# Robotic cleaner for inground pools

## Who needs it, and why
Pool owners want floor, walls and waterline clean without holding a pole. Our customer is a brand that sells online. The cleaner travels by parcel, and its owner sets it up alone. Most returns are for leaks, jams and worn parts that the owner could have changed.

## What it must do
- Clean pools up to 15 m long and 6 m deep, and climb the walls to the waterline.
- Cross 15 m of floor in 2 minutes or less.
- Filter about 15 m³ of water an hour.
- Hold at least 2 litres of leaves and sand. The owner empties it from above, without tools.

## Limits
- At most 500 x 450 x 320 mm, and 9 kg without its cable: one person carries it.
- The grip for lifting it out takes 170 N.
- Electrics sealed to IP68 at 6 m.
- Chlorinated water at 6 to 35 °C; sun between uses.
- A 12 mm test finger can't touch the turning pump parts, even with the filter out.

## What it connects to
- Our poolside supply: 30 V DC, 180 W at most. It holds the on/off button and the radio.
- Our floating cable: 18 m long, 8.5 mm thick, three cores, the third for commands.

## Shipping and service
- It survives a 1 m drop in its carton.
- Owners change brushes, drive parts that wear, and filters at home, with a screwdriver at most.

## Volume, cost and making
- 30,000 a year.
- Middle price: cost counts in every part, but a return costs us more than a good seal.
- We assemble and tank-test in house. We buy from machine shops, foundries, moulders of plastic and rubber, sheet-metal and wire firms, extruders and electronics assemblers.

---

## 1. What the pool asks of the machine
There are four load cases:
- **Depth.** 6 m of water is 0.6 bar on whatever stays dry.
- **Wall.** Nothing holds the robot there except water that it throws away from the wall.
- **Lift.** 170 N at the handle. At 7.5 kg the robot itself weighs 74 N, so the rest is water still in the hull.
- **Power.** 180 W has to feed pump, travel and steering.

## 2. A flooded hull round one dry box
A sealed hull would keep out the water in the lift case: 96 N, or about 10 litres. Under water that becomes 96 N of lift, to be cancelled with some 10 kg of ballast. The 9 kg limit rules it out.

So the hull floods, and only a box of 130 x 228 mm stays dry. It holds three motors and the board. Three foam floats and four steel trim weights bring the weight in water to about 4 N, level. That is an estimate for the tank to confirm.

At 6 m the water presses the box's cover shut with 1.8 kN (0.13 x 0.228 m x 60 kPa). There the eight clips only hold the joint together. In the sun, air warmed by 30 K pushes the cover off with 0.3 kN; the clips' grip against that has to be tested. The 3.53 mm O-ring seals radially in a 2.8 mm gap, a squeeze of a fifth. It also pushes the housing's straight walls outward, so six lugs on the cover reach round the housing's flange. The three shaft seals are rated for 1 bar.

## 3. Tracks, with one motor for both
Wheels alone, 327 mm apart, would ground the belly's screw heads, 6 mm up, on a hump of less than 2.2 m radius (327² / (8 x 6)). Tracks at 40 N of tension bear between the axles: pushed up by 2.2 mm, the two carry about 2 N (2 x 4 x 40 x 2.2 / 327), against 4 N of weight in water, or 12 N with the top jet on. Their outer edges then meet the rims of the side covers, which bear the rest and keep the screw heads nearly 4 mm off a hump that lies across both tracks; wear at these rims is to be tested. The tracks also carry the drive to the small axle, so no second gear train is needed.

Two drive motors could steer by speed. With the pump they are rated at 150 W together, which leaves 30 W for losses and the board. One drive motor (25 W), the pump (100 W) and a small steering motor (2 W) leave 53 W. I take one drive motor and steer with water.

The drive path:
- The gearmotor gives 1.2 N m at 100 rpm. A 17-tooth pinion in a 68-tooth ring inside the far large wheel makes that 25 rpm, rated at 4 N m.
- The far track turns the main brush, and the brush carries torque across to the near track.
- One turn of the wheel moves 48 track teeth at 8.2 mm, so the robot travels 9.8 m/min.
- A second, slimmer brush runs in the same ring gear at 100 rpm, so it scrubs faster than the robot travels.

Torque at the large wheel, estimated:

| Load | N m |
|---|---|
| Grip on the wall, at most 8 N x 63 mm | 0.5 |
| Fast brush, 0.5 N m x 4 | 2.0 |
| Plain bearings, 0.18 x 80 N x (2 x 16 + 2 x 11 x 1.92 mm) | 1.1 |
| Fins of the main brush, 4 N x 42 mm x 1.92 | 0.3 |
| **Total, against 4 rated and 8 peak** | **3.9** |

This is thin for continuous running, and acetal on acetal can rub harder than the 0.18 assumed. The drive motor needs more torque or a slower gear, for which 1.5 minutes over 15 m leave room.

The motor's 8 mm shaft ends in 7 mm with a flat. At the peak of 2 N m that flat would press a plastic socket with about 55 MPa. A sintered steel hub takes the flat and passes the torque on by a 12 mm hexagon, at about 6 MPa.

## 4. One pump that cleans, holds and steers
15 m³/h is 4.2 l/s. At 0.05 bar that is 21 W of water power, so a 100 W motor has room for a poor efficiency. The three-blade impeller is 64 mm across and runs at 3,000 rpm in a 66 mm throat.

Separate pumps for holding and turning would each need a motor and a shaft seal. Instead a hood over the impeller turns its port to the top outlet or to either side:
- **Top jet.** About 2 m/s through the grille gives some 8 N toward the wall (4.2 kg/s x 2 m/s). To climb with 4 N of weight, the tracks need a friction of 0.5.
- **Side jets.** They turn the robot on the floor. On the wall they would take away the 8 N that hold it, so it must back down before it turns, and it cleans the waterline climb by climb.
- **Turning the hood.** The motor's 0.4 N m through 17 and 54 teeth gives 1.3 N m, taken as 1 N m rated. A quarter turn takes 1.6 s. A pin in a slot stops the hood at 95° each way and gives the controller its zero.

Fins under the impeller and bars over it keep fingers out. The fins stand 9.6 mm apart and end 11.8 mm above the box's roof, so along a bare roof a finger of up to 13.8 mm could slide in, its top between two fins ((4.8² + 11.8²) / 11.8). The roof therefore has a ring of 20 lugs 5 mm high, one under each gap between the fins, which cuts that to 10.2 mm ((4.8² + 6.8²) / 6.8).

## 5. A filter that lifts out
Flat felt in the basket's four walls would offer about 0.06 m². Pleats 8.5 mm deep give 0.2 m², so the water passes at a third of the speed. A coarse liner inside keeps leaves off the felt and holds about 2.6 litres.

Water enters through a 160 x 30 mm slot in the floor. A rubber flap falls shut over it when the pump stops, so the dirt stays in. Two springs of 36 N press the basket against the lid, where 61 N of suction on a full filter would pull it down. The lid opens 100°, and the basket has its own handle and a door underneath.

## 6. Lifting, sun and owners' repairs
- The handle stands over the motor box, the heavy end. The 170 N pulls just ahead of the shell's two front screws, so each takes about 90 N (170 x 298 / 278 / 2), or under 1 MPa in the threads, where ASA bears over 20 in shear.
- A flap in the tub drains the hull during the lift.
- Shell, lid, outer covers and handle are ASA, which keeps its colour in the sun. The tub, impeller cover and outlet duct are black ABS.
- Each brush skin opens at a seam with T-shaped tabs and is changed with its roller in place.
- For a new track, the side cover unclips, and one screw and a disc free the large wheel.

## 7. Making 30,000 a year
- **Injection moulded:** nearly all plastic pieces. Deep cores need draft, mostly 0.6°. The tub needs a slide on each side for its axle stubs and pockets.
- **Acetal:** wheels, pinions and most plain bearings, which run in water without grease. The drive bushing is HDPE.
- **Glass-filled PP:** motor box and impeller.
- **TPU:** tracks, with each run moulded 4 mm short. That gives about 40 N of tension without a tensioner when new; what remains as the TPU relaxes is to be measured.
- **Pressed EPDM:** the two flaps.
- **Moulded onto inserts:** filter frames onto felt, the liner onto mesh.
- **Other processes:** PVC brush tubes and steel weights sawn to length, hub sintered, motor plate stamped, floats steamed from beads, springs coiled.
- **Bought:** motors, shaft seals, O-ring, M12 socket and plug, M20 gland, pins, and 64 screws, of which 52 are 4.2 mm thread-forming.

## 8. Cable and wiring
180 W at 30 V is 6 A; the socket and plug carry 12 A. The gland's strain relief, not the plug, takes the pull on the cable; how much it holds is to be tested. Inside the hull a loop of cable lets the top come off before the plug is undone. The leads inside the box are long enough to plug in with the cover held 120 mm up.

## 9. Assembly and service
1. Fit drain flap, skirts, intake frame, springs and weights to the tub.
2. Fit motors, seals and board to the two halves of the box. Close it, clip it and test it with air.
3. Add impeller, throat, steering pinion, hood and duct.
4. Lower the unit into the tub. Fit drive bushing, hub and pinion from the side, then the foot screws from below. Drop in the filter basket and its liner.
5. Build the shell with floats, cable tray, handle, top cover, lid and outlets. Plug in the cable and screw the shell down.
6. Fit brushes, wheels, tracks and side covers.
7. Run the robot in a tank.

For service, two screws free the top cover, which gives access to duct and pump.

## 10. Check against the brief

| Target | Verdict |
|---|---|
| 500 x 450 x 320 mm | Met: 440 x 402 x 278 |
| 9 kg | Met: 7.5 kg estimated |
| 15 m in 2 minutes | Met by gearing: 1.5 minutes; under load to be tested |
| 15 m³/h | Estimated at about 15; to be tested |
| 2 litres of debris, emptied without tools | Met: about 2.6 litres |
| Walls and waterline | To be tested; needs a friction of 0.5. The jet leaves 35 mm from the small axle, so only about 0.9 N of its 8 N presses on the large wheels (8 x 35 / 327); if they lift off the wall, the top outlet must move toward them |
| 170 N lift | Shell screws met by calculation; handle, its screws and shell to be tested |
| IP68 at 6 m | To be tested |
| 6 to 35 °C, chlorine, sun | To be tested |
| 12 mm test finger | Met by calculation: 1.8 mm to spare between the impeller's fins and the lugs on the roof; to be tested on mouldings |
| 30 V, 180 W | To be tested: 127 W of motor ratings leaves 53 W for losses and the board, and the pump's 100 W is counted at its shaft |
| Supply and 18 m cable | Gland (6 to 12 mm), socket and command line met. Voltage open: 24 V motors at 6 A allow 1 Ω there and back, so the buyer must tell us the cores' size |
| 1 m carton drop | To be tested |
| Owner's repairs | Met for filters, brush skins, tracks and wheels; changing the pressed drive bushing and the pinions, one with a thread-locked screw, to be tested |
| Cost | Not costed; needs quotes before release |

Weak spots:
- Travel torque has almost no continuous margin, and stays open until the drive motor is changed.
- The near track depends on the far track and the brush between them.
- Plain bearings run in sandy water; a wear test must come before release.
- The status light sits inside the box, and the only stop button is at the poolside.

Backing down from the wall is left to the controller's program and holds up no tooling.

design.py (build123d, millimetres) builds the pieces and their assembly, and ends with product, the parts list, where each made piece names the folder of its shop programs. Its other words: bodies: what moves as one, the first standing still; joins: how the copies of a body hold; joints: a tree, each at 0 in the pose drawn; after: joints that move first; lifts_off: kept on by its weight, or free to be pulled out; stops: copies that meet at the end of a range; couples: gears, screws, belts and cables; rolls: how it runs on the floor; cables: drawn only; order: each copy with the way it comes from, and how far; show: about six seconds of the product at work; comes_out: pulls right out; along: threaded on before the wire is fixed; limbs: a latch, tab or flap that bends as part of its piece; yearly: how many are made in a year; spec: the ratings, loads, sizes and flows of such a product; drives: what moves each axis. Part 1 of 4:

FILE: design.py
"""Corded, tracked robotic pool cleaner. The large wheels' axis stands at x = 0, the small end at +x."""
from functools import cache
from math import acos, atan, atan2, cos, degrees, hypot, pi, radians, sin, sqrt, tan

from build123d import *


WALL, SHELL_WALL = 2.5, 3
DRAFT, SHUT_OFF = 0.6, 3
SIDES = (-1, 1)
SCREW_HOLE, PILOT, BOSS_D, HEAD_ROOM = 4.5, 3.3, 8.4, 9.4        # for 4.2 thread-forming screws
SMALL_HOLE, SMALL_PILOT, SMALL_BOSS_D = 3.2, 2.3, 6.4            # for 2.9 thread-forming screws
WASHER_T = 0.5                                                   # ISO 7089 M3
PIN_D, PIN_PLAY, PIN_SEAT = 4, 0.3, 3.92                         # grooved pins, ISO 8745: the ridges of the last half bite into the seat
LID_PIN, DOOR_PIN, BAIL_PIN = 26, 16, 12

# Tracks and wheels
WHEELBASE, LARGE_R, SMALL_R = 327, 61, 31
LARGE_Z, SMALL_Z = 68, 38
SLANT = degrees(atan2(LARGE_Z - SMALL_Z, WHEELBASE))
SPAN = hypot(WHEELBASE, LARGE_Z - SMALL_Z)
TRACK_Y, TRACK_W, BAND, LUG_H, LUGS = 163.5, 35, 3.5, 3.5, 46
LARGE_TEETH, SMALL_TEETH, TRACK_TEETH, TOOTH_H, TOOTH_W = 48, 25, 117, 3.5, 26.5  # all at 8.2 pitch in the middle of the stretched band
TRACK_SHORT = 4                                                  # each run is moulded so much too short: about 40 N of tension at 95 Shore A
WHEEL_W, WHEEL_WEB, SMALL_WEB = 29.5, 16.2, 11.5
STUB_D, STUB_END, BUSH_D, BUSH_LUG = 26, 191, 32, 17
COVER_Y, COVER_GAP = 194.5, 2.2
COVER_CLIPS = (90, 246)                                          # along the cover from the large axis
COVER_POSTS = [(100, -28), (100, 28), (234, -16), (234, 16)]
CLIP_W, CLIP_T = 14, 3

# Gears, all module 1.5
MODULE, PINION_TEETH, RING_TEETH, NOZZLE_TEETH, GEAR_W, RING_W = 1.5, 17, 68, 54, 8, 15
RING_CENTRES = MODULE * (RING_TEETH - PINION_TEETH) / 2
DRIVE_ANGLE, SCRUB_ANGLE = 28, 248.5
DRIVE_X, DRIVE_Z = RING_CENTRES * cos(radians(DRIVE_ANGLE)), LARGE_Z + RING_CENTRES * sin(radians(DRIVE_ANGLE))
SCRUB_X, SCRUB_Z = RING_CENTRES * cos(radians(SCRUB_ANGLE)), LARGE_Z + RING_CENTRES * sin(radians(SCRUB_ANGLE))
PINION_Y, PINION_LONG, STEM_D = 128, 47.5, 14
LAND_D, SHAFT_D, SHAFT_FLAT, SOCKET_DEEP = 8, 7, 2.5, 18         # the motors' shafts in their seals, and their ends, which pass the lips without touching
HUB_AF, DRIVE_STEM, DRIVE_BUSH, DRIVE_BOSS_Y = 12, 19, 23, 161.8

# Brushes
BRUSH_LONG, BRUSH_R, BRUSH_TUBE, BRUSH_FINS, BRUSH_SEGMENT = 302, 42, 48, 14, 27.5  # the seam takes the place of one row of fins
SCRUB_LONG, SCRUB_R, SCRUB_TUBE, SCRUB_FINS = 248, 33.3, 32, 10
FIN, CROSS_BLADE = (1.4, 0.8), (5.5, 0.9)                        # root and tip; width and thickness
SKIN_TAB, SKIN_SEAM = (8, 16, 5.5), 1                            # neck, head and half length; the gap as moulded
TUBE_WALL, SKIN, SKIN_STRETCH, FLANGE_T = 2, 2.5, 0.025, 5
JOURNAL_D, SLEEVE_D, SLEEVE_END, HEX_AF = 22, 29, 174, 17
HOLDER_Y, HOLDER_HALF, HOLDER_BORE, HOLDER_SCREW = 140, 12, 13.7, (14, 6.5)
PLUG_LONG, PLUG_GRIP, TUBE_KEYS, TUBE_KEY = 45, 0.1, 2, (3, 2.5)

# White shell, plan by height: z, front x, rear x, half width, bow of front and rear, corner radii, narrowing at front and rear
SHELL = [(70, -58, 351, 181, 27, 29, 35, 40, 4, 8), (103, -49, 349, 180, 26, 29, 35, 40, 4, 8), (134, -38, 347, 178, 24, 28, 35, 40, 4, 8),
         (171, -23, 343, 171, 20, 28, 33, 39, 4, 8), (200, -11, 337, 163, 17, 27, 31, 38, 4, 8), (222, -2, 331, 153, 15, 27, 29, 36, 4, 8),
         (250, 10, 321, 137, 13, 26, 27, 34, 4, 8), (290, 28, 305, 111, 11, 24, 25, 32, 4, 8)]
WAIST_X = 130
SHELL_EDGE, SHELL_EDGE_R = [(-70, 78), (-16, 78), (-10, 126), (5, 144), (128, 120), (400, 182)], [0, 0, 10, 22, 70, 0, 0, 0]
DECK_Z, DECK_SLOPE = 229.5, 0.06
HATCH = (146, 284, 117)                                          # x from, x to, half width
FRONT_SCREW, REAR_SCREW = (14, 135, 192), (292.5, 106, 185)      # from below behind the active brush, and from above under the lid: x, half distance, joint

# Lid and top cover, by x: crown, half width of the spine, end of its valley, flank at the middle and at y = 135
CREST = [(40, 264, 34, 54, 261, 231), (56, 272, 34, 54, 269, 240), (72, 275, 34, 54, 272, 243), (100, 276.5, 33, 60, 271, 245), (130, 277, 32, 72, 260, 246),
         (170, 275.5, 31, 80, 254, 247), (210, 272.5, 31, 78, 252.5, 248.5), (244, 268.5, 32, 72, 252.5, 250), (256, 270.5, 34, 68, 253, 250.5),
         (268, 277, 35, 64, 253, 251), (290, 281, 35, 64, 253.5, 252), (330, 281, 35, 64, 254, 253)]
BROW_X, BROW_LEAN, BROW_BLEND, BLEND_Y, TOP_EDGE_R = 48, 0.18, 12, (88, 124), 4
SEAM = [(30, 70), (79, 70), (99, 105), (100, 170)]
SEAM_GAP, LID_GAP = 0.6, 0.3
MOUTH_X, MOUTH_Z, MOUTH_SLOPE, MOUTH_LONG, MOUTH_HALF = 292, 265, -0.41, 42, 37
TONGUE_HALF, TONGUE_Z, TONGUE_SIDE_Z = 65, 212, 219
HINGE_X, HINGE_Z, LID_OPEN = 311, 236, 100
LID_STOP, LID_EAR = (286, 297, 233, 238), (53.5, 57.5)           # x from, x to, z from, z to; y from, y to
LATCH_HALF, LATCH_X, LATCH_LIP = 30, 69, (50.5, 266.5)
LATCH_SCREWS, LATCH_TAB, LATCH_LEAF, LATCH_OPEN = (63.5, 37, 260), 3, 1.8, 4.5
CATCH_X, CATCH_HALF, CATCH_DEEP, CATCH_UNDERCUT = 48.3, 10, 2.2, 20
LINER_Z, CHANNEL_HALF = 235, 38
LINER_SCREWS = [(138, 66), (290, 49)]
SCOOP = (42, 49, 212)                                            # room for the hand, 32 under the grip: rear x, half width, floor
COVER_SCREW = (124, 121)
GLAND, GLAND_Z, GLAND_D, CABLE_D = (30, -65), 227.5, 20, 8.5     # cable gland M20 x 1.5
WELL_NOTCH = (23, 35)                                            # x from, x to: where the gland's well opens into the scoop
SERVICE_LOOP = [((34, -110, 201), (0.1, -1, 0)), ((34, -136, 175), (-0.15, 0, -1)), ((20, -108, 149), (-0.35, 1, 0)), ((17, -72, 176), (0.2, 0.5, 1))]
FLOATING_CABLE = [((25, -69, 272), (-0.3, -0.3, 1)), ((-9, -110, 322), (-0.6, -0.8, 0.5)), ((-76, -220, 347), (-0.5, -0.85, 0)), ((-115, -290, 341), (-0.5, -0.85, -0.15))]
CELL, CELL_WEB = 13.3, 1.6

# Handle, from its foot to the middle: outer x, y, inner x, y, crown
HANDLE = [(64, 137, 64, 98, 247), (37, 136, 43, 95, 256), (15, 126, 28, 86, 263), (-2, 104, 16, 72, 269), (-14, 62, 9, 47, 274), (-18, 0, 7, 0, 276.5)]
HANDLE_X, HANDLE_Z, HANDLE_SLOPE = 30, 233, -0.65
HANDLE_SCREWS = [(38, 104), (38, 115)]
HANDLE_WALL, GRIP_WALL, GRIP_SCREW = 3.2, 2.6, (-4, 36, 254)

# Side outlets: corners in x, z
OUTLET = [(66, 217), (71, 167), (147, 192), (145, 223)]
OUTLET_R, OUTLET_LAP, OUTLET_NECK_X, OUTLET_Y, OUTLET_CELL = 10, 2.5, 121, 108, (93, 198, 6)
OUTLET_CATCH = ((69.3, 120.9), 115, 207)                         # x of the shell's two fingers beside each neck, y, z
OUTLET_FINGER, OUTLET_BARB = (2, 9), (0.8, 6)                    # thick and wide; overlap and height

# Chassis tub
TUB = (-44, 310, 157.7, 24, 14, 12, 55, 0.4, 0.4)                # plan at the floor, as a row of the shell
FLARE = (0, 23.2, 4.9, 0, 14, 0, -17, 0, 5.4)                    # what the plan gains at the rim
FLOOR_Z, FLARE_Z, RIM_Z, TUB_WALL = 12, 112, 171, 2.7
SHELF_Z, ARCH_R, CHEEK_Y, CHEEK_ROOT = 70, 48, 159.5, 134
ARM_POCKET = [(253, 16.7), (275, 18.5), (275.5, 46), (280, 62.5), (253, 66)]
ARM_RIBS, ARM_ROOT, ARM_RIB_H = ((21.5, 15), (7, 5)), 251, (12, 8)  # off the axle at root and boss; high beside and under the wheel
CHEEK = [(-14, 48), (8, 45), (27, FLOOR_Z + 1), (270, FLOOR_Z + 1), (WHEELBASE + 20, SMALL_Z - 20), (WHEELBASE + 22, SMALL_Z + 18), (60, 98), (-14, 98)]
CHEEK_R = [6, 10, 6, 60, 18, 18, 60, 3]
RIM_EDGE, RIM_GAP = [(-70, 92), (-44, 92), (-21, 108), (-7, 140), (1, 154), (12, 164), (30, RIM_Z), (360, RIM_Z)], 0.2
FLUTES_X, FLUTES, FLUTE_DEEP = 137, (14, 9, 27), 0.8             # on a side, a corner and the rear
SLOT_X, SLOT_W, SLOT_L, COLLAR_Z = 190, 30, 160, 62
SKIRT_X, SKIRT_Z, SKIRT_PLUGS = (149, 231), 6, (-115, -70, -25, 25, 70, 115)
FRAME_SCREWS = [(SLOT_X + dx, y) for dx in (-25, 25) for y in (-55, 55)]
DRAIN_PLUG_X, DRAIN_PLUG_Z, DRAIN_PLUGS, DRAIN_WINDOW = 299, 84, (-75, -45, -15, 15, 45, 75), (281.5, 292, 12)
RUBBER_PLUG = 4
SPRING_AT, SPRING_D, SPRING_WIRE, SPRING_GRIP = (215, 94), 17, 1.6, 0.4
GUIDES, GUIDE_PLAY, BASKET_DROP = (50, 48), 0.5, 1               # ribs that lead the basket in and stop it
WEIGHT, WEIGHT_AT, PLATE_SCREWS = (60, 40, 5), (168, 35), 42
WEIGHTS = {-1: 3, 1: 1}                                          # by side, against the drive motor: it sinks level, with about 4 N
FLOAT, FLOAT_PINS, FRONT_FLOAT = (158, 262, 118, 141, 160, 220), (180, 240), (24, 46)

# Sealed motor unit
BOX, BOX_R, BOX_WALL = (6, 136, 114), (24, 45), 3.5
BOX_FLOOR, BOX_JOINT, BOX_TOP, BOX_FLANGE, BOX_LIP = 31, 116, 134, 8, 4
BOX_FEET = [(48, -96), (48, 96), (112, -88), (112, 88)]
BOX_FOOT_Z, DRIVE_FACE_Y, BOX_RIBS = 19, 98, (15, 46, 67)
CORD, GROOVE_H, GROOVE_W, SPIGOT = 3.53, 4.2, 2.8, 3.75            # O-ring AS568-265, squeezed by a fifth
MOTOR_PLATE, MOTOR_PLATE_T = (26, 126, 62), 3
MOTOR_FACE_Z = BOX_TOP - BOX_WALL - MOTOR_PLATE_T
SEAL_D, SEAL_H, SEAL_Z, SEAL_BOSS = 16, 7, 131, 23               # shaft seals 8 x 16 x 7, DIN 3760
DRIVE_FEET, DRIVE_FOOT_Z = [(63, 62), (63, 86)], 72
PUMP_X, PUMP_EARS, STEER_EARS = 88, 37, 20
STEER_ANGLE, STEER_CENTRES = 220, MODULE * (NOZZLE_TEETH + PINION_TEETH) / 2
STEER_X, STEER_Y = PUMP_X + STEER_CENTRES * cos(radians(STEER_ANGLE)), STEER_CENTRES * sin(radians(STEER_ANGLE))
SOCKET, PLUG_TOP = (32, -84), 174
BOX_CLIPS = [*((BOX[0], y, 180) for y in (-60, 0, 60)), *((BOX[1], y, 0) for y in (-50, 0, 50)), (70, -BOX[2], -90), (70, BOX[2], 90)]
BOX_CLIP_W, CLIP_BARB, CLIP_EAR, CLIP_PLAY = 16, 0.7, 2, 0.3
BOX_KEEPERS = [*((BOX[0], y, 180) for y in (-30, 30)), *((BOX[1], y, 0) for y in (-25, 25)), (45, -BOX[2], -90), (45, BOX[2], 90)]
KEEPER_LONG, KEEPER_T, KEEPER_DEEP, KEEPER_PLAY, KEEPER_LEAD = 28, 2.4, 6, 0.1, (0.8, 2)
BOARD, BOARD_AT, BOARD_T, BOARD_HOLES = (76, 124), (82, -28, 43), 1.6, (33, 56)
BOARD_PLUGS = {"supply": (-20, -53), "pump": (19, -31), "drive": (-14, -31), "pump hall": (-32, 19), "drive hall": (-32, 36), "steering": (-17, 56)}

# Pump and ducts
THROAT_D, THROAT_Z, BLADES, BLADE_PITCH, BLADE_SPAN, BLADE_Z = 66, 154, 3, 60, 95, 22
TRAY_Z, BRANCH_X, BRANCH_Z, BRANCH_HALF, DUCT_END = 179, (75, 118), 213, 21.5, OUTLET_Y - 1
NOZZLE_H, NOZZLE_D, PORT_HALF, NOZZLE_TURN, NOZZLE_STOP, STOP_PIN = 46, 76, 30, 90, 95, (20, 6)
SHAFT_Z = TRAY_Z + 0.3 + GEAR_W - PINION_LONG                    # where impeller and steering pinion begin
RISER, RISER_TOP, RISER_PLAY = (112.5, 144, 55), LINER_Z - 1.5, 0.5  # x from, x to, half width
GUARD_PITCH, GUARD_FINS, GUARD_Z, GUARD_LUG = 11, 20, 145.8, (4.4, 5)  # no gap over or under the impeller takes a finger; lugs wide and high
TRAY_SCREWS, TRAY_SEAT_Z = [(58, -62), (58, 62), (126, -69), (126, 69)], 148
DUCT_SCREWS = [(x, y) for x in (62, 127) for y in (-98, 98)]

# Filter basket
BASKET_X, BASKET, BASKET_Z, BASKET_H, BASKET_WALL = 211, (116, 206), 44, 178, 2.4
PANEL_T, PANEL_RAIL, PANEL_SEAT, PANEL_PLAY, PANEL_TOP = 12, 3, 6.5, 0.3, 169
WIDE_PANEL, NARROW_PANEL = (4, 6, 12), (3, 4, 40)                # columns, pleats in a column, sill
PLEAT, PLEAT_H, PLEAT_R, MEDIA_T = 6, 8.5, 1, 0.5                # 0.2 m2 of felt in all
BARB, BARB_W = 0.5, 10
RIM_SCREWS, RIM_H, RIM_BORE, RIM_R, RIM_SPIGOT = (50, 110), 13, 9.6, 16, 4
DOOR_HINGE, DOOR_LUG_X, DOOR_CATCH_Z, DOOR_OPEN, DOOR_LATCH_OPEN = (-111.2, 5), 30, 24, 244.8, 5
CHIMNEY_H, CHIMNEY_PLAY, FLAP_PLUGS, DOOR_RIB = 30, 0.3, (-60, -20, 20, 60), 14
FLAP_HINGE, FLAP_LEAF, FLAP_EDGE = (-18, 1.2), (-5, 3), 19.5     # x from and thickness of each; the free edge
LINER_TOP, LINER_PLAY, LINER_SILL, LINER_BAR, LEDGE = 183, 0.3, 12, 4, 14.3
WIDE_MESH, NARROW_MESH, MESH_LAP, BASKET_GATE = (168, 4), (78, 2), 2, (54, 0)  # width and columns
SPRING_LONG = BASKET_Z - WALL - FLOOR_Z - TUB_WALL
BAIL_Z, BAIL_Y, BAIL_X, BAIL_EYE = 185.2, 96.4, (52.4, 61.9), 4.2


# ---------------------------------------------------------------- features

CUT, KEEP = Mode.SUBTRACT, Mode.INTERSECT
TAPER = tan(radians(DRAFT))


def polar(r, angle):
    return r * cos(radians(angle)), r * sin(radians(angle))


def both_sides(spots):
    return [(x, s * y, *rest) for x, y, *rest in spots for s in SIDES]


def outward(side, x=0, y=0, z=0):
    """The place of a piece whose own z points out of that side of the robot."""
    return Location((x, side * y, z), (-90 * side, 0, 0))


def rod(d, z0, z1, at=(0, 0), draft=0):
    """A round post or hole, d across at z0 and narrowing toward z1."""
    foot, high = Plane((*at, z0), x_dir=(1, 0, 0), z_dir=(0, 0, z1 - z0)), abs(z1 - z0)
    return Solid.make_cone(d / 2, d / 2 - high * tan(radians(draft)), high, foot) if draft else Solid.make_cylinder(d / 2, high, foot)


def pilot(z0, z1, at=(0, 0), d=PILOT):
    """A cored hole for a thread-forming screw, which enters at z0."""
    return rod(d + 0.1, z0, z1, at, DRAFT)


def outline(points, r=0):
    """A closed outline with its corners rounded by r, or each by its own."""
    corners, edges = [Vector(*p) for p in points], []
    radii, ends = r if isinstance(r, (list, tuple)) else [r] * len(points), []
    for k, (corner, radius) in enumerate(zip(corners, radii)):
        back, on = (corners[k - 1] - corner).normalized(), (corners[(k + 1) % len(corners)] - corner).normalized()
        half = radians(back.get_angle(on)) / 2
        middle = corner + (back + on).normalized() * (radius / sin(half) - radius) if radius else corner
        ends.append((corner + back * (radius / tan(half)), middle, corner + on * (radius / tan(half))))
    for k, arc in enumerate(ends):
        edges += [Edge.make_three_point_arc(*arc)] if radii[k] else []
        edges.append(Edge.make_line(arc[2], ends[(k + 1) % len(ends)][0]))
    return Wire(edges)


def inset(points, by):
    """The corners of an anticlockwise outline, moved in."""
    moved = []
    for k, p in enumerate(points):
        a, b = (Vector(*p) - Vector(*points[k - 1])).normalized(), (Vector(*points[(k + 1) % len(points)]) - Vector(*p)).normalized()
        shift = Vector(-a.Y - b.Y, a.X + b.X) * (by / (1 + a.dot(b)))
        moved.append((p[0] + shift.X, p[1] + shift.Y))
    return moved


def prism(points, z0, z1, r=0, draft=0, by=0):
    """An anticlockwise outline, set in by `by`, from z0 to z1 and narrowing toward z1."""
    radii = r if isinstance(r, (list, tuple)) else [r] * len(points)

    def ring(z, more):
        return outline([(*p, z) for p in inset(points, more)], [max(v - more, 0.3) if v > 0 else more - v if v else 0 for v in radii])

    if not draft:
        return Solid.extrude(Face(ring(z0, by)), (0, 0, z1 - z0))
    return Solid.make_loft([ring(z0, by), ring(z1, by + abs(z1 - z0) * tan(radians(draft)))], ruled=True)


def slab(x0, x1, y0, y1, z0, z1, r=0, draft=0, by=0):
    """A block with round corners, as given at z0 and narrowing toward z1."""
    (x0, x1), (y0, y1) = sorted((x0, x1)), sorted((y0, y1))
    return prism([(x0, y0), (x1, y0), (x1, y1), (x0, y1)], z0, z1, r, draft, by)


def across(points, y0=-250, y1=250, r=0):
    """A side profile in x and z, drawn across the robot."""
    return Solid.extrude(Face(outline([(x, y0, z) for x, z in points], r)), (0, y1 - y0, 0))


def lengthwise(points, x0, x1):
    """An end profile in y and z, drawn along the robot."""
    return Solid.extrude(Face(outline([(x0, y, z) for y, z in points])), (x1 - x0, 0, 0))


def below(x, z, slope):
    """All that lies under a slope through x, z."""
    return across([(-150, z + slope * (-150 - x)), (-150, -300), (450, -300), (450, z + slope * (450 - x))])


def turned(profile):
    """A body of revolution about z from its half section."""
    return Solid.revolve(Face(outline([(r, 0, z) for r, z in profile])), 360, Axis.Z)


def flatted(d, flat, z0, z1, draft=0):
    """A shaft or socket with a flat toward +x."""
    return rod(d, z0, z1, draft=draft) - slab(flat, d, -d, d, z0, z1, draft=-draft)


def shaft_socket():
    return flatted(SHAFT_D + 0.4, SHAFT_FLAT + 0.2, 0, SOCKET_DEEP, DRAFT)


def hexagon(flats, x=0, y=0, turn=0):
    return [(x + u, y + v) for u, v in (polar(flats / sqrt(3), turn + 60 * k) for k in range(6))]


def honeycomb(x, y, turn, columns, rows):
    """The outlines of a field of cells, with one at x, y."""
    spots = [Vector(i * CELL * sqrt(3) / 2, (j + i % 2 / 2) * CELL).rotate(Axis.Z, turn) for i in columns for j in rows]
    return [hexagon(CELL - CELL_WEB, x + p.X, y + p.Y, turn) for p in spots]


def involute(teeth, thicker, inner, outer):
    """The outline of a 20 degree spur gear with a tooth on +x, from `inner` under to `outer` over its pitch circle."""
    pitch, pressure = MODULE * teeth / 2, radians(20)
    base, root, tip = pitch * cos(pressure), pitch - inner, pitch + outer

    def half(r):
        roll = acos(min(base / r, 1))
        return degrees((pi * MODULE / 2 + thicker) / (2 * pitch) + tan(pressure) - pressure - tan(roll) + roll)

    start, edges = max(base, root), []
    flank = (start, (2 * start + tip) / 3, tip)
    for k in range(teeth):
        at, step = 360 * k / teeth, 360 / teeth
        up, down = [polar(r, at - half(r)) for r in flank], [polar(r, at + half(r)) for r in flank[::-1]]
        gap = [polar(root, at + half(root)), polar(root, at + step - half(root))]
        edges += [Edge.make_three_point_arc(*up), Edge.make_line(up[-1], down[0]), Edge.make_three_point_arc(*down), Edge.make_line(*gap)]
        if root < base:
            edges += [Edge.make_line(down[-1], gap[0]), Edge.make_line(gap[1], polar(base, at + step - half(base)))]
    return Face(Wire(edges))


def spur(teeth, z0, z1):
    return Solid.extrude(involute(teeth, -0.15, 1.25 * MODULE, MODULE), (0, 0, z1 - z0)).moved(Location((0, 0, z0)))


def drafted_gear(teeth, thicker, inner, outer, z0, z1, way=1):
    """A wide gear, as given at z0 and narrowing toward z1; or (way -1) the room inside a ring gear, which widens."""
    less = way * abs(z1 - z0) * TAPER
    ends = ((z0, involute(teeth, thicker, inner, outer)), (z1, involute(teeth, thicker - 2 * less, inner + less, outer - less)))
    return Solid.make_loft([face.outer_wire().moved(Location((0, 0, z))) for z, face in ends], ruled=True)


def between(rows, at):
    """A row of a table at any first value, on curves that never overshoot."""
    rates = [[(v - u) / (b[0] - a[0]) for u, v in zip(a, b)] for a, b in zip(rows, rows[1:])]
    slopes = [rates[0], *([2 * p * q / (p + q) if p * q > 0 else 0 for p, q in zip(a, b)] for a, b in zip(rates, rates[1:])), rates[-1]]
    k = min(max(sum(row[0] <= at for row in rows) - 1, 0), len(rows) - 2)
    h = rows[k + 1][0] - rows[k][0]
    t = (at - rows[k][0]) / h
    return [(1 + 2 * t) * (1 - t) ** 2 * a + t * (1 - t) ** 2 * h * p + t * t * (3 - 2 * t) * b + t * t * (t - 1) * h * q
            for a, b, p, q in zip(rows[k], rows[k + 1], slopes[k], slopes[k + 1])][1:]


# ---------------------------------------------------------------- the skin

def plan(z, row, by=0):
    """Eight arcs, anticlockwise from the near side: bowed sides and ends, and round corners; set in by `by`."""
    x0, x1, half, bow0, bow1, r0, r1, in0, in1 = row
    points = [(x0 + bow0, in0 - half), (WAIST_X, -half), (x1 - bow1, in1 - half), (x1, 0), (x1 - bow1, half - in1), (WAIST_X, half), (x0 + bow0, half - in0), (x0, 0)]
    face = Face(Wire([Edge.make_three_point_arc(*(points * 2)[k:k + 3]) for k in (0, 2, 4, 6)]))
    for radius, x in ((r0, x0 + bow0), (r1, x1 - bow1)):
        face = face.fillet_2d(radius, [v for v in face.vertices() if abs(v.X - x) < 0.001])
    middle, arcs = Vector(WAIST_X, 0), []
    for edge in sorted(face.edges(), key=lambda e: (degrees(atan2((e @ 0.5).Y, (e @ 0.5).X - WAIST_X)) + 115) % 360):
        three = [edge @ u + (edge.arc_center - edge @ u).normalized() * by for u in (0, 0.5, 1)]
        three = three if (three[0] - middle).cross(three[2] - middle).Z > 0 else three[::-1]
        arcs.append(Edge.make_three_point_arc(*[p + Vector(0, 0, z) for p in three]))
    return arcs


@cache
def envelope(by=0):
    """The shell's outer form, run on past its edges; `by` inside it."""
    rings = []
    for z in range(SHELL[0][0], SHELL[-1][0] + 1, 22):
        lean = (between(SHELL, z - 5)[2] - between(SHELL, z + 5)[2]) / 10
        rings.append(Wire(plan(z, between(SHELL, z), by * hypot(1, lean))))
    return Solid.make_loft(rings)


def deck(x):
    return DECK_Z + DECK_SLOPE * x


def under_deck(lift=0):
    return below(0, DECK_Z + lift, DECK_SLOPE)


def under_mouth(lift=0):
    return below(MOUTH_X, MOUTH_Z + lift, MOUTH_SLOPE)


def under_edge(edge, r=0):
    return across([*edge, (edge[-1][0], -40), (edge[0][0], -40)], r=r)


def crest_height(x, y):
    crown, spine, valley, flank, rim = between(CREST, x)
    t = min(max((abs(y) - spine) / (valley - spine), 0), 1)
    low = flank - (flank - rim) * (abs(y) / 135) ** 2.3
    return low + (crown - 2 * (y / 40) ** 2 - low) * (1 - t) ** 3 * (1 + 3 * t)


@cache
def crest(by=0):
    """The top of lid and cover: a spine between two hollow flanks; `by` under it."""
    half, rings = (14, 26, 33, 38, 43, 49, 56, 65, 78, 95, 113, 133, 156), []
    for x in range(40, 341, 12):
        points = []
        for y in (*(-v for v in half[::-1]), 0, *half):
            dx, dy = crest_height(x + 0.5, y) - crest_height(x - 0.5, y), crest_height(x, y + 0.5) - crest_height(x, y - 0.5)
            step = by * sqrt(1 + dx * dx + dy * dy) / (1 + dy * dy)
            points.append(Vector(x, y + step * dy, crest_height(x, y) - step))
        feet = [Vector(x, s * 170, 190) for s in SIDES]
        top = Edge.make_spline(points, parameters=[*(-v for v in half[::-1]), 0, *half])
        rings.append(Wire([top, Edge.make_line(points[-1], feet[1]), Edge.make_line(feet[1], feet[0]), Edge.make_line(feet[0], points[0])]))
    return Solid.make_loft(rings)


def behind_brow(by=0):
    """All that lies behind the steep front of lid and cover."""
    return across([(BROW_X + by + BROW_LEAN * (z - DECK_Z), z) for z in (180, 300)] + [(400, 300), (400, 180)])


@cache
def top_form(by=0):
    """Lid and cover as one body, run on down into the shell."""
    with BuildPart() as form:
        add(crest(by))
        add(envelope(by), mode=KEEP)
        add(behind_brow(by), mode=KEEP)
        if not by:
            fillet(form.faces().sort_by(Axis.Z)[-1].edges(), TOP_EDGE_R)
    return form.part


def shoulder_blends(more=0):
    """The hollow sweep from each shoulder down onto the cable tray, or the room for it."""
    z = deck(BROW_X) + WALL + 0.2
    x = BROW_X + BROW_LEAN * (z - DECK_Z)
    corners = [(x - 30, z - 30 * DECK_SLOPE), (x, z), (x + 25 * BROW_LEAN, z + 25), (x + 25 * BROW_LEAN + 2, z + 25), (x + 3, z - 3), (x - 30, z - 3)]
    sweep = across([(u - more, v + more) for u, v in corners], r=[0, BROW_BLEND, 0, 0, 0, 0])
    return [sweep & slab(x - 6.2 - more, x + 2, s * (BLEND_Y[0] - more), s * (BLEND_Y[1] + more), z - 3, z + 7.5) for s in SIDES]


def tongue(more=0):
    """The lid's tongue in the shell's rear wall. Its lower edge is bevelled, so that it can swing in."""
    x, half, slant = 334, TONGUE_HALF + more, Vector(1, 0, 1)
    low = [Vector(x, -half, TONGUE_SIDE_Z + 7 - 2 * more), Vector(x, 0, TONGUE_Z - 2 * more), Vector(x, half, TONGUE_SIDE_Z + 7 - 2 * more)]
    high = [Vector(x, s * (half + 1.5), 330) for s in SIDES]
    face = Face(Wire([Edge.make_three_point_arc(*low), Edge.make_line(low[2], high[1]), Edge.make_line(high[1], high[0]), Edge.make_line(high[0], low[0])]))
    return Solid.extrude(face.moved(Location(slant * 10)), slant * -66)


def outlet_prism(by, y0, y1, draft=0):
    """The outlet's outline on the near side, set in, from y0 to y1 away from the middle."""
    return prism(OUTLET, y0, y1, OUTLET_R, draft, by).moved(outward(-1))


def outlet_windows():
    near = outlet_prism(OUTLET_LAP - 0.7, 180, 130, DRAFT)
    return [near, near.mirror(Plane.XZ)]


def outlet_fingers():
    """Two fingers hang from the deck beside each outlet's neck, and spring aside for its barbs."""
    (ends, y, z), (thick, wide) = OUTLET_CATCH, OUTLET_FINGER
    section = [(0, 0), (thick, 0), (thick, wide), (thick / 2, wide), (0, wide - 3)]
    near = [prism([(x + way * u, -y - v) for u, v in section[::-way]], z - OUTLET_BARB[1] / 2, 250, 0, -DRAFT) for way, x in zip(SIDES, ends)]
    return [*near, *(finger.mirror(Plane.XZ) for finger in near)]


def hinge_slots():
    """Each lid pin lies in a cradle that is open above, and under an arch that is open below."""
    half, y = (PIN_D + PIN_PLAY) / 2, TONGUE_HALF + 6
    above = [slab(HINGE_X - half, HINGE_X + half, s * (y - 7), s * y, HINGE_Z - half, 260, draft=-DRAFT) for s in SIDES]
    above += [slab(HINGE_X - half, HINGE_X + half, s * (y - 1), s * (y + 4.6), HINGE_Z + half + WALL, 260, draft=-DRAFT) for s in SIDES]
    above += [slab(HINGE_X, HINGE_X + 8, s * (y - 7), s * (y + 6), deck(HINGE_X) - 0.6, 260) for s in SIDES]     # the lid's rear edge swings over here
    return above, [slab(HINGE_X - half, HINGE_X + half, s * (y - 0.5), s * (y + 4.6), HINGE_Z + half, 225, draft=-DRAFT) for s in SIDES]


def lid_stop(side):
    """A lug that the tail of the lid's cheek meets when the lid stands open, past its balance."""
    x0, x1, z0, z1 = LID_STOP
    return slab(x0, x1, side * (TONGUE_HALF - 5.5), side * (TONGUE_HALF + 2), z0, z1)


def stop_bracket(side):
    """The wall and gussets that tie the lug to the deck and to the hinge's block."""
    x0, x1, z0, _ = LID_STOP
    slope = lengthwise([(side * y, z) for y, z in ((TONGUE_HALF, z0), (TONGUE_HALF + 5, z0), (TONGUE_HALF + 32, 247), (TONGUE_HALF, 247))], x0 - 5, x1 + 5)
    return [slab(x0 - 1.5, HINGE_X - 4, side * TONGUE_HALF, side * (TONGUE_HALF + 5.2), 250, z0, draft=DRAFT),
            *(slab(x - 1.4, x + 1.4, side * (TONGUE_HALF + 3), side * (TONGUE_HALF + 30), 250, z0, draft=DRAFT) & slope for x in (x0 + 1, x1))]


def wheel_arches():
    return [turned([(0, TRACK_Y - 2), (LARGE_R + 9, TRACK_Y - 2), (LARGE_R + 9, 200), (0, 200)]).moved(outward(s, 0, 0, LARGE_Z)) for s in SIDES]


def hatch():
    x0, x1, half = HATCH
    front = 10.5
    return prism([(front, -92), (54, -92), (54, -110), (x0 - 12, -110), (x0 - 4, -half), (x1, -half), (x1, half), (x0 - 4, half), (x0 - 12, 110), (54, 110), (54, 92), (front, 92)],
                 215, 260, [16, 0, 0, 0, 0, 10, 10, 0, 0, 0, 0, 16], -DRAFT)


def rear_wells(more=0):
    return [rod(HEAD_ROOM + 2 * more, z + 3 - more, 260, (x, y), -DRAFT) for x, y, z in both_sides([REAR_SCREW])]


def make_shell():
    with BuildPart() as room:
        add(envelope(SHELL_WALL))
        add(under_deck(-SHELL_WALL), mode=KEEP)
    with BuildPart() as inside:
        add([rod(d, z, 255, (x, y), -DRAFT) for d, screw in ((BOSS_D, FRONT_SCREW), (HEAD_ROOM + 4.6, REAR_SCREW)) for x, y, z in both_sides([screw])])
        add([rod(BOSS_D, 250, deck(x) - 14, (x, y), DRAFT) for x, y in both_sides([COVER_SCREW])])
        add([rod(10, deck(x) - 3.5, 250, (x, y)) for x, y in both_sides(HANDLE_SCREWS)])
        add([slab(x - 5, x + 5, s * (FLOAT[2] + 10), s * (FLOAT[2] + 13), 250, FLOAT[5] - 35, draft=DRAFT) for x in FLOAT_PINS for s in SIDES])
        add([slab(HINGE_X - 4.8, HINGE_X + 4.8, s * (TONGUE_HALF - 2), s * (TONGUE_HALF + 13.5), 255, HINGE_Z - 5.5, draft=DRAFT) for s in SIDES])
        add([part for s in SIDES for part in stop_bracket(s)])
        add(outlet_fingers())
    with BuildPart() as shell:
        add(envelope())
        add(under_deck(), mode=KEEP)
        add(room.part - inside.part, mode=CUT)
        add(under_edge(SHELL_EDGE, SHELL_EDGE_R), mode=CUT)
        add([hatch(), scoop(-WALL - 0.2), *outlet_windows(), *wheel_arches(), *rear_wells()], mode=CUT)
        add(tongue(SEAM_GAP), mode=CUT)
        add([lid_stop(s) for s in SIDES])
        for slots in hinge_slots():
            add(slots, mode=CUT)
        add([pilot(z, z + 24, (x, y)) for x, y, z in both_sides([FRONT_SCREW])], mode=CUT)
        add([rod(SCREW_HOLE, z, z + 3, (x, y)) for x, y, z in both_sides([REAR_SCREW])], mode=CUT)
        add([pilot(deck(x) + 1, deck(x) - 12, (x, y)) for x, y in both_sides([COVER_SCREW])], mode=CUT)
        add([rod(SCREW_HOLE, 220, 250, at) for at in both_sides(HANDLE_SCREWS)], mode=CUT)
    return shell.part


def mouth(z0, z1, by=0, draft=0):
    return slab(MOUTH_X - MOUTH_LONG / 2, MOUTH_X + MOUTH_LONG / 2, -MOUTH_HALF, MOUTH_HALF, z0, z1, 10, draft, by)


def mouth_bevel():
    """The rim of the top outlet flares out over the grille."""
    rings = [(mouth(240, 290, by) & under_mouth(lift)).faces().sort_by(Axis.Z)[-1].outer_wire() for by, lift in ((0.2, -1.5), (-3.2, 0.3))]
    return Solid.make_loft(rings, ruled=True)


@cache
def lid_form(by=0):
    with BuildPart() as form:
        add(top_form(by))
        add(slab(MOUTH_X - 28, MOUTH_X + 29.5, -MOUTH_HALF - 5, MOUTH_HALF + 5, 280, 252 - by, 13, -1.5, by) & envelope(by + 0.4))
        add(slab(MOUTH_X - 32, 400, -90, 90, 240, 320) - under_mouth(-by * hypot(1, MOUTH_SLOPE)), mode=CUT)
    return form.part


def shoulder(side, by=0, draft=0):
    """The plan of one shoulder of the top cover, beside the lid's nose."""
    corners = [*SEAM, (SEAM[0][0], SEAM[-1][1])]
    return prism(corners if side > 0 else [(x, -y) for x, y in corners[::-1]], 225, 290, 0, draft, by)


def latch_notch(more=0):
    return slab(30, LATCH_X + more, -LATCH_HALF - more, LATCH_HALF + more, 220, 290, draft=DRAFT)


def when_shut(x, z):
    """Where a point of the open lid lies when it is shut."""
    p = Vector(x - HINGE_X, 0, z - HINGE_Z).rotate(Axis.Y, -LID_OPEN)
    return HINGE_X + p.X, HINGE_Z + p.Z


def hinge_cheek(side):
    """Carries a hinge pin, and runs on down the tongue as the tail that meets the stop."""
    x0, x1, z0, z1 = LID_STOP
    edge = [(246, 251), (x0 - 5, z1 + 0.6), (HINGE_X - 8, z1 + 0.6), (HINGE_X - 6, HINGE_Z - 3), (HINGE_X - 2, HINGE_Z - 5.5), when_shut(x1 + 2, z0), when_shut(x0 + 1, z0), (335, 226), (335, 256), (246, 256)]
    plate = lengthwise([(side * (TONGUE_HALF - y), z) for y, z in ((4.1, 210), (0.6, 210), (0.1, 257), (4.6, 257))], 240, 340)
    return across(edge) & plate & lid_form(WALL / 2)


def hinge_ear(side):
    """A second bearing for the pin, inside the cheek: here its ridges bite."""
    y0, y1 = LID_EAR
    plate = lengthwise([(side * y, z) for y, z in ((y0, 228), (y1, 228), (y1 + 0.4, 262), (y0 - 0.4, 262))], 290, 330)
    return across([(HINGE_X - 9, 262), (HINGE_X - 4.5, HINGE_Z - 5), (HINGE_X + 4.5, HINGE_Z - 5), (HINGE_X + 9, 262)], r=[0, 4, 4, 0]) & plate & lid_form(WALL / 2)


def lid_pin_seat(side, d=PIN_SEAT, out=TONGUE_HALF + 1):
    return rod(d, LID_EAR[0] - 0.5, out).moved(outward(side, HINGE_X, 0, HINGE_Z))


def make_lid():
    x, y, z = LATCH_SCREWS
    with BuildPart() as bosses:
        add([rod(BOSS_D, LINER_Z + WALL, 285, at, -DRAFT) for at in both_sides(LINER_SCREWS)])
        add([rod(SMALL_BOSS_D, z, 285, (x, s * y), -DRAFT) for s in SIDES])
    with BuildPart() as lid:
        add(lid_form())
        add(lid_form(WALL) - bosses.part, mode=CUT)
        add(under_deck(LID_GAP) - tongue() - slab(120, 300, -75, 75, 200, 260), mode=CUT)
        add([*(shoulder(s, -LID_GAP) for s in SIDES), latch_notch(LID_GAP)], mode=CUT)
        add(under_deck(WALL + SEAM_GAP) & slab(20, SEAM[2][0] - 9, -100, 100, 200, 260), mode=CUT)
        add([mouth(250, 290, draft=-DRAFT), mouth_bevel()], mode=CUT)
        add([part(s) - lid_pin_seat(s) for part in (hinge_cheek, hinge_ear) for s in SIDES])
        add([hole & lid_form(WALL) for hole in (*(pilot(LINER_Z + WALL, 280, at) for at in both_sides(LINER_SCREWS)), *(pilot(z, 280, (x, s * y), SMALL_PILOT) for s in SIDES))], mode=CUT)
    return max(lid.solids(), key=lambda s: s.volume)


def basket_spigot():
    """Enters the basket's rim, and four ribs lead the basket under it."""
    top, by = LINER_Z - BASKET_Z, RIM_BORE + 0.2
    out = BASKET[0] / 2 - by
    lead = [(out - 0.5, top), (out - 0.15, top - RIM_SPIGOT), (out - 4.5, top - 9.5), (out - 6, top - 9.5), (out - 6.5, top)]
    ribs = [across([(s * x, z) for x, z in lead]) & slab(-60, 60, y - 0.9, y + 0.9, top, top - 10, draft=DRAFT) for s in SIDES for y in (-50, 50)]
    return (basket_plan(by, top, top - RIM_SPIGOT, 2, RIM_R) - basket_plan(by + 1.8, top, top - RIM_SPIGOT, -2, RIM_R) + ribs).moved(Location((BASKET_X, 0, BASKET_Z)))


def riser_socket(by, draft):
    return slab(*RISER[:2], -RISER[2], RISER[2], LINER_Z, LINER_Z - 5.5, 3, draft, (LINER_Z - TRAY_Z) * TAPER - WALL - RISER_PLAY - by)


def make_lid_channel():
    """Closes the basket, and leads the pump's water to the top outlet. Both joints telescope, so that their heights may stray."""
    x0, x1, wide, top = RISER[0] - WALL, MOUTH_X + MOUTH_LONG / 2 + 2, RISER[2] + WALL, LINER_Z + WALL
    half = [(x1, CHANNEL_HALF), (HINGE_X - 5, CHANNEL_HALF), (298, RISER[2] - 4), (278, RISER[2]), (274, 62), (274, 108), (150, 108), (147, 74), (128, 74), (x0 - 2.2, 60)]
    run = [(x1, CHANNEL_HALF), (MOUTH_X - 24, CHANNEL_HALF), (MOUTH_X - 42, wide), (x0, wide)]
    way, radii = [*((x, -y) for x, y in run[::-1]), *run], [4, 20, -20, 12, 12, -20, 20, 4]
    with BuildPart() as walls:
        add(prism(way, top, 285, radii, DRAFT))
        add(prism(way, top, 285, radii, -DRAFT, WALL), mode=CUT)
        add(lid_form(WALL + 0.25), mode=KEEP)
        add(slab(MOUTH_X - 24, 400, -60, 60, 230, 300) - under_mouth(-5.85), mode=CUT)
    with BuildPart() as channel:
        add(prism([*((x, -y) for x, y in half[::-1]), *half], LINER_Z, top))
        add([walls.part, basket_spigot(), riser_socket(2.1, DRAFT) - riser_socket(0, -7)])
        add([slab(160, 264, s * (y - 1), s * (y + 1), top, top + 6, draft=1) for s in SIDES for y in (76, 96)])
        add([slab(RISER[0] + 0.5, RISER[1], 0.5 - RISER[2], RISER[2] - 0.5, 230, top, 3), *(rod(SCREW_HOLE, 230, top, at) for at in both_sides(LINER_SCREWS))], mode=CUT)
    return channel.part


def catch_face(x):
    """The height of the catch under the cable tray's rear edge: it falls toward the edge."""
    return deck(CATCH_X - CATCH_DEEP) + 0.1 - (x - CATCH_X + CATCH_DEEP) * tan(radians(CATCH_UNDERCUT))


def hook_width():
    return slab(30, 70, -CATCH_HALF, CATCH_HALF, 250, 220, draft=DRAFT)


def make_lid_latch():
    """The middle of the lid's nose: pressed from the handle's side, its hook lets go of the cable tray.
    The hook is undercut further than the leaf leans, so the basket's springs pull it shut; a tail bears under the lid."""
    (x, y, z), tip, root = LATCH_SCREWS, CATCH_X - CATCH_DEEP, BROW_X + 0.55
    point, throat, top = catch_face(tip) - 0.25, catch_face(root) - 0.25, deck(BROW_X) + 5
    hook = [(BROW_X + 1.4, top), (root, throat), (tip, point), (tip, point - 0.7), (root + 0.2, point - 5.2), (root + 1.2, point - 5.2), (root + 2.6, throat), (BROW_X + 3.9, top), (BROW_X + 4.1, top + 9)]
    nose, chin = LATCH_LIP
    lip = [(nose, chin), (nose + 5, chin), (nose + 6.2, chin + 3.5), (nose + 10, chin + 5), (nose, chin + 4)]
    with BuildPart() as latch:
        add(lid_form() & latch_notch())
        add(crest(WALL) & behind_brow(LATCH_LEAF) & (slab(30, LATCH_X - WALL, -50, 50, 220, 290, draft=DRAFT) - [slab(x - 5, 80, s * (LATCH_HALF - 2.6), s * 60, 290, 220, draft=DRAFT, by=-0.3) for s in SIDES]), mode=CUT)
        add([slab(30, 90, -50, 50, 200, deck(BROW_X) + 3.3), slab(x - 6.5, 90, -50, 50, 200, z - LATCH_TAB)], mode=CUT)
        add([across(hook) & hook_width(), across(lip, r=[1.2, 0, 0, 0, 1.5]) & latch_notch()])
        add([slab(x - 4.7, x + 4.7, s * (LATCH_HALF - 2), s * (y + 4.7), z - LATCH_TAB, z) for s in SIDES])
        add((crest(WALL + 0.03) - crest(2 * WALL + 0.5)) & slab(LATCH_X - 1.5, LATCH_X + 12, -22, 22, 280, 250, draft=-DRAFT))
        add([rod(SMALL_HOLE, z - LATCH_TAB, z, (x, s * y)) for s in SIDES], mode=CUT)
    return latch.part


def make_top_grille():
    bore = mouth(248, 276, 2, -DRAFT)
    with BuildPart() as grille:
        add(bore)
        add([prism(cell, 248, 276, 0, -DRAFT, 0.15) for cell in honeycomb(MOUTH_X, 0, 90, range(-3, 4), range(-2, 3))], mode=CUT)
        add(mouth(248, 276, -2.3, DRAFT) - bore)
        add(under_mouth(-2.8), mode=KEEP)
        add((mouth(248, 276, 0.2, DRAFT) - bore) & under_mouth(-1.2))     # locates it in the lid's mouth
        add(under_mouth(-5.8), mode=CUT)
    return grille.part


def scoop(by=0):
    """The hollow under the handle, open to the front."""
    x, half, floor = SCOOP
    bowl = slab(-40, x, -half, half, deck(x) + 4, floor + by, 13, SHUT_OFF, by)
    return bowl.fillet(5 - by, bowl.faces().sort_by(Axis.Z)[0].edges())


def deck_plate():
    return (envelope() & under_deck(WALL + 0.1)) - under_deck(0.1)


def screw_pads(spots):
    return [rod(10, deck(x) + 1.5, deck(x) + 3, (x, y)) for x, y in both_sides(spots)]


def make_cable_tray():
    """Lies under the handle's feet. It holds the cable's gland in a well that takes a slotted socket, and its rear edge is the catch for the lid."""
    (x, y), (rear, half, floor), tip = FRONT_FLOAT, SCOOP, CATCH_X - CATCH_DEEP
    pins = [y + pin - (FLOAT[0] + FLOAT[1]) / 2 for pin in FLOAT_PINS]
    with BuildPart() as tray:
        add(deck_plate() & slab(-20, CATCH_X, -170, 170, 220, 250))
        add(scoop(-WALL) & under_deck(1) & envelope())
        add([slab(rear, rear + 2.2, s * (half - 12), s * 88, deck(rear) + 1, deck(rear) - 11, draft=DRAFT) for s in SIDES])
        add([rod(36.4, deck(CATCH_X), GLAND_Z - 3, GLAND, DRAFT) & under_deck(1), prism(hexagon(30.3, *GLAND), GLAND_Z - 2, GLAND_Z - 9, 2, DRAFT), *screw_pads(HANDLE_SCREWS)])
        add(slab(x - 1.8, x + 1.8, pins[1] - 8, pins[1] + 8, deck(x) + 1, floor - WALL, draft=DRAFT))
        add([slab(x - 1.5, x + 1.5, pin - 5, pin + 5, floor - WALL, floor - WALL - 35, draft=DRAFT) for pin in pins])
        add(across([(tip, catch_face(tip) + 1), (tip, catch_face(tip)), (CATCH_X, catch_face(CATCH_X)), (CATCH_X, catch_face(tip) + 1)], -CATCH_HALF - 1.5, CATCH_HALF + 1.5))
        add([scoop(), rod(32.6, GLAND_Z, 240, GLAND, -DRAFT), prism(hexagon(26.3, *GLAND), GLAND_Z - 3, GLAND_Z - 14, 0, -DRAFT)], mode=CUT)     # the hexagon holds the lock nut
        add(slab(*WELL_NOTCH, GLAND[1], 0, GLAND_Z, 240, draft=-DRAFT), mode=CUT)
        add([rod(GLAND_D + 0.3, GLAND_Z - 3, GLAND_Z, GLAND), *(rod(SCREW_HOLE, 220, 245, at) for at in both_sides(HANDLE_SCREWS))], mode=CUT)
    return tray.part


def under_blends():
    """The cable tray's room under the top cover's blends."""
    return under_deck(WALL + 0.2) & slab(20, CATCH_X + 0.1, -170, 170, 236, 230, draft=-DRAFT)

def make_top_cover():
    """Comes off with two screws, to reach duct and impeller; two tongues hook its front under the cable tray"""
    x, y = COVER_SCREW
    with BuildPart() as plate:
        add(deck_plate() & behind_brow())
        add(prism([(-20, -170), (SEAM[3][0] - 0.3, -170), (SEAM[3][0] - 0.3, -y - 8), (x + 8, -y - 8), (x + 8, -y + 8), (106, -y + 14), (106, y - 14), (x + 8, y - 8), (x + 8, y + 8),
                   (SEAM[3][0] - 0.3, y + 8), (SEAM[3][0] - 0.3, 170), (-20, 170)], 220, 250), mode=KEEP)
        add([shoulder(s, 1.5) & behind_brow(1.5) for s in SIDES], mode=CUT)
    with BuildPart() as cover:
        add([(top_form() & shoulder(s, 0, 1)) - under_deck(0.1) for s in SIDES])
        add([top_form(WALL) & shoulder(s, WALL, 1) for s in SIDES], mode=CUT)
        add([plate.part, *((blend & crest(TOP_EDGE_R)) - under_blends() - under_deck(0.1) for blend in shoulder_blends())])
        add([across([(u, deck(u) + rise) for u, rise in ((CATCH_X - 3, 0.1), (CATCH_X - 3, -1.9), (CATCH_X + 5, -1.9), (CATCH_X + 5, 0.1))], *sorted((s * 14, s * 46))) for s in SIDES])
        add(screw_pads([COVER_SCREW]))
        add([slab(BROW_X, BROW_X + 6.5, -CATCH_HALF - 1, CATCH_HALF + 1, 225, 245), *(rod(SCREW_HOLE, 220, 245, at) for at in both_sides([COVER_SCREW]))], mode=CUT)     # the notch ends the latch's travel
    return cover.part


def handle_seam(x):
    return HANDLE_Z + HANDLE_SLOPE * (x - HANDLE_X)


@cache
def handle_form(by=0, way=1):
    """The handle above its slanted seam, or (way -1) the grip under it; `by` inside it."""
    rows = [(k, *row) for k, row in enumerate([*HANDLE, *((a, -b, c, -d, z) for a, b, c, d, z in HANDLE[-2::-1])])]
    spline = Edge.make_spline([(a, b, z) for _, a, b, _, _, z in rows], parameters=range(11)), Edge.make_spline([(c, d, 0) for _, _, _, c, d, _ in rows], parameters=range(11))
    rings = []
    for k in range(21):
        out, into = (Vector(rail.geom_adaptor().Value(k / 2)) for rail in spline)
        crown, step = out.Z - by, Vector(into.X - out.X, into.Y - out.Y).normalized() * by
        out, into = Vector(out.X, out.Y) + step, into - step

        def at(t, rise):
            p = out + (into - out) * t
            seam = handle_seam(p.X) - way * (0.5 + by / 2)
            return Vector(p.X, p.Y, seam + rise * (crown - seam if way > 0 else by - 7))

        steep = 0.2 * abs(k - 10) / 10
        arch = Edge.make_bezier(*[at(*p) for p in ((0, 0), (0.02 + steep / 3, 0.55), (0.12 + 1.6 * steep, 1.1), (0.7 + steep, 1.3), (0.98, 1.15), (1, 0))])
        rings.append(Wire([arch, Edge.make_line(at(1, 0), at(0, 0))]))
    return Solid.make_loft(rings)


def air_vents():
    return [rod(3.8, 263, 285, (-9.5, s * 54), -SHUT_OFF) for s in SIDES]


def make_handle():
    x, y, z = GRIP_SCREW
    with BuildPart() as bosses:
        add([rod(BOSS_D, deck(u) + 3, 285, (u, v), -DRAFT) for u, v in both_sides(HANDLE_SCREWS)])
        add([rod(SMALL_BOSS_D, z + 4, 285, (x, s * y), -DRAFT) for s in SIDES])
    with BuildPart() as handle:
        add(handle_form())
        add(handle_form(HANDLE_WALL) - bosses.part, mode=CUT)
        add(below(HANDLE_X, HANDLE_Z, HANDLE_SLOPE), mode=CUT)
        add([under_deck(WALL + 0.2), behind_brow(-0.4), *shoulder_blends(0.3)], mode=CUT)
        add([hole & handle_form(HANDLE_WALL) for hole in (*(pilot(deck(u), 275, (u, v)) for u, v in both_sides(HANDLE_SCREWS)), *(pilot(z + 3, 280, (x, s * y), SMALL_PILOT) for s in SIDES))], mode=CUT)
        add(air_vents(), mode=CUT)
    return handle.part


def make_handle_grip():
    x, y, z = GRIP_SCREW
    with BuildPart() as grip:
        add(handle_form(0, -1))
        add(handle_form(GRIP_WALL, -1), mode=CUT)
        add(below(HANDLE_X, HANDLE_Z, HANDLE_SLOPE), mode=KEEP)
        add([under_deck(WALL + 0.4), slab(HANDLE_X - 8, 90, -150, 150, 200, 260)], mode=CUT)
        add([rod(9.6, z + 4, z - 12, (x, s * y), -DRAFT) - (below(HANDLE_X, HANDLE_Z - 1.5, HANDLE_SLOPE) - handle_form(1, -1)) for s in SIDES])
        add([rod(6.2, z + 2, z - 15, (x, s * y), -DRAFT) for s in SIDES], mode=CUT)
        add([rod(SMALL_HOLE, z, z + 6, (x, s * y)) for s in SIDES], mode=CUT)
    return grip.part


def outlet_depth(y):
    """What lies further in than a plane that leans with the shell, and is y from the middle at the outlet's height."""
    return lengthwise([(-y - 0.38 * 50, 148), (0, 148), (0, 248), (-y + 0.38 * 50, 248)], 40, 170)


def outlet_ramp(y):
    """What lies behind the ramp that leads from the cells out to the bezel's end."""
    return Plane((OUTLET_NECK_X - 2, -y, 198), x_dir=(1, -0.24, 0.09), z_dir=(0, 0.38, 1)).location * slab(-15, 60, 0, 70, -60, 60)


def outlet_barbs():
    """One on each side of the neck: they snap in behind the shell's fingers."""
    (ends, y, z), (deep, high) = OUTLET_CATCH, OUTLET_BARB
    profile = [(-1.4, 0.3), (deep, 0.3), (deep, 1.1), (-1.4, 6.5)]
    return [prism([(x + way * u, v - y) for u, v in profile[::way]], z - high / 2, z + high / 2) for way, x in zip(SIDES, ends)]


@cache
def side_outlet():
    (x, z, turn), end = OUTLET_CELL, OUTLET_NECK_X + OUTLET_LAP - 0.2
    field = [*OUTLET[:2], *((end, a[1] + (b[1] - a[1]) * (end - a[0]) / (b[0] - a[0])) for a, b in (OUTLET[1:3], OUTLET[::3]))]

    def neck(by, draft):
        return slab(40, OUTLET_NECK_X - by, 140, 250, 180, OUTLET_Y - 2, draft=draft).moved(outward(-1))

    with BuildPart() as pocket:
        add(outlet_prism(OUTLET_LAP + 1, 180, 130, 1))
        add(outlet_depth(156), mode=CUT)
        add(outlet_ramp(156), mode=CUT)
    with BuildPart() as bore:
        add(outlet_prism(OUTLET_LAP + 2, OUTLET_Y - 1, 175, DRAFT))
        add(outlet_depth(148), mode=KEEP)
        add(neck(3, -DRAFT), mode=KEEP)
    with BuildPart() as cells:
        add([prism(cell, 172, 135, 0, DRAFT, -0.15).moved(outward(-1)) for cell in honeycomb(x, z, turn, range(-2, 3), range(-2, 3))])
        add(prism(field, 180, 135, [OUTLET_R, OUTLET_R, 12, 12], DRAFT, OUTLET_LAP + 2.8).moved(outward(-1)), mode=KEEP)
    with BuildPart() as outlet:
        add((outlet_prism(0, 180, 140, DRAFT) & envelope(-1.6)) - envelope(-0.1))
        fillet(outlet.faces().sort_by(SortBy.AREA)[-2:].sort_by(Axis.Y)[0].edges(), 1.1)
        add((outlet_prism(OUTLET_LAP - 0.4, 180, OUTLET_Y, DRAFT) & envelope(-0.9)) - (outlet_ramp(153.2) - neck(-0.2, DRAFT)))
        add(outlet_barbs())
        add([pocket.part, bore.part], mode=CUT)
        add([cell for cell in cells.solids() if cell.volume > 250], mode=CUT)
    return outlet.part


def make_near_outlet():
    return side_outlet()


def make_far_outlet():
    with BuildPart() as outlet:
        add(side_outlet())
        mirror(about=Plane.XZ, mode=Mode.REPLACE)
    return outlet.part


# ---------------------------------------------------------------- running gear

def wrap(span):
    """Half of a loop's way round the large wheel."""
    return degrees(acos((SMALL_R - LARGE_R) / span))


def teardrop(r, z=0, short=0):
    """An outline round both axles, r about the large one, with x along the line between them; each end drawn in by half of `short`."""
    small, lean = r - LARGE_R + SMALL_R, 180 - wrap(SPAN - short)

    def at(x, radius, angle):
        return x + polar(radius, angle)[0], polar(radius, angle)[1], z

    large, little = [at(short / 2, r, a) for a in (lean, 180, -lean)], [at(SPAN - short / 2, small, a) for a in (-lean, 0, lean)]
    return Wire([Edge.make_three_point_arc(*large), Edge.make_line(large[2], little[0]), Edge.make_three_point_arc(*little), Edge.make_line(little[2], large[0])])


def along_side(side, y):
    """The place of a piece that is drawn along the line between the axles."""
    return outward(side, 0, y, LARGE_Z) * Rot(0, 0, side * SLANT)


def on_track(share):
    """A place on the track's inner face, x outward, at that share of its length from the back of the large wheel."""
    span = SPAN - TRACK_SHORT
    half, (big, little) = radians(wrap(span)), (r + BAND / 2 for r in (LARGE_R, SMALL_R))
    large, run, small = big * half, span * sin(half), little * (pi - half)
    along = 2 * (large + run + small) * ((share + 0.5) % 1 - 0.5)
    way, along = (1 if along >= 0 else -1), abs(along)
    part = min(max((along - large) / run, 0), 1)
    angle = 180 - degrees(min(along, large) / big + max(along - large - run, 0) / little)
    x, y = polar(LARGE_R + (SMALL_R - LARGE_R) * part, angle)
    return Location((x + TRACK_SHORT / 2 + span * part, way * y, 0), (0, 0, way * angle))


def make_track():
    """Drawn as moulded, before it is stretched, so each end reaches into its wheel."""
    with BuildPart() as track:
        with BuildSketch():
            add(Face(teardrop(LARGE_R + BAND, short=TRACK_SHORT), [teardrop(LARGE_R, short=TRACK_SHORT)]))
        extrude(amount=TRACK_W)
        fillet(track.faces().sort_by(Axis.Z)[-1].outer_wire().edges(), 1.2)
        layers = ((BAND - 1.2, 6.2, 0.3, TRACK_W - 0.5), (BAND + 0.9, 3.1, 0.5, TRACK_W - 1.2), (BAND + LUG_H, 1.4, 0.8, TRACK_W - 2))
        lug = Solid.make_loft([outline([(x, -w, z0), (x, w, z0), (x, w, z1), (x, -w, z1)]) for x, w, z0, z1 in layers])
        add([lug.moved(on_track((k + 0.5) / LUGS)) for k in range(LUGS)])
        tooth = prism([(-TOOTH_H, -0.9), (0.6, -2), (0.6, 2), (-TOOTH_H, 0.9)], 0, TOOTH_W)
        add([tooth.moved(on_track(k / TRACK_TEETH)) for k in range(TRACK_TEETH)])
    return track.part
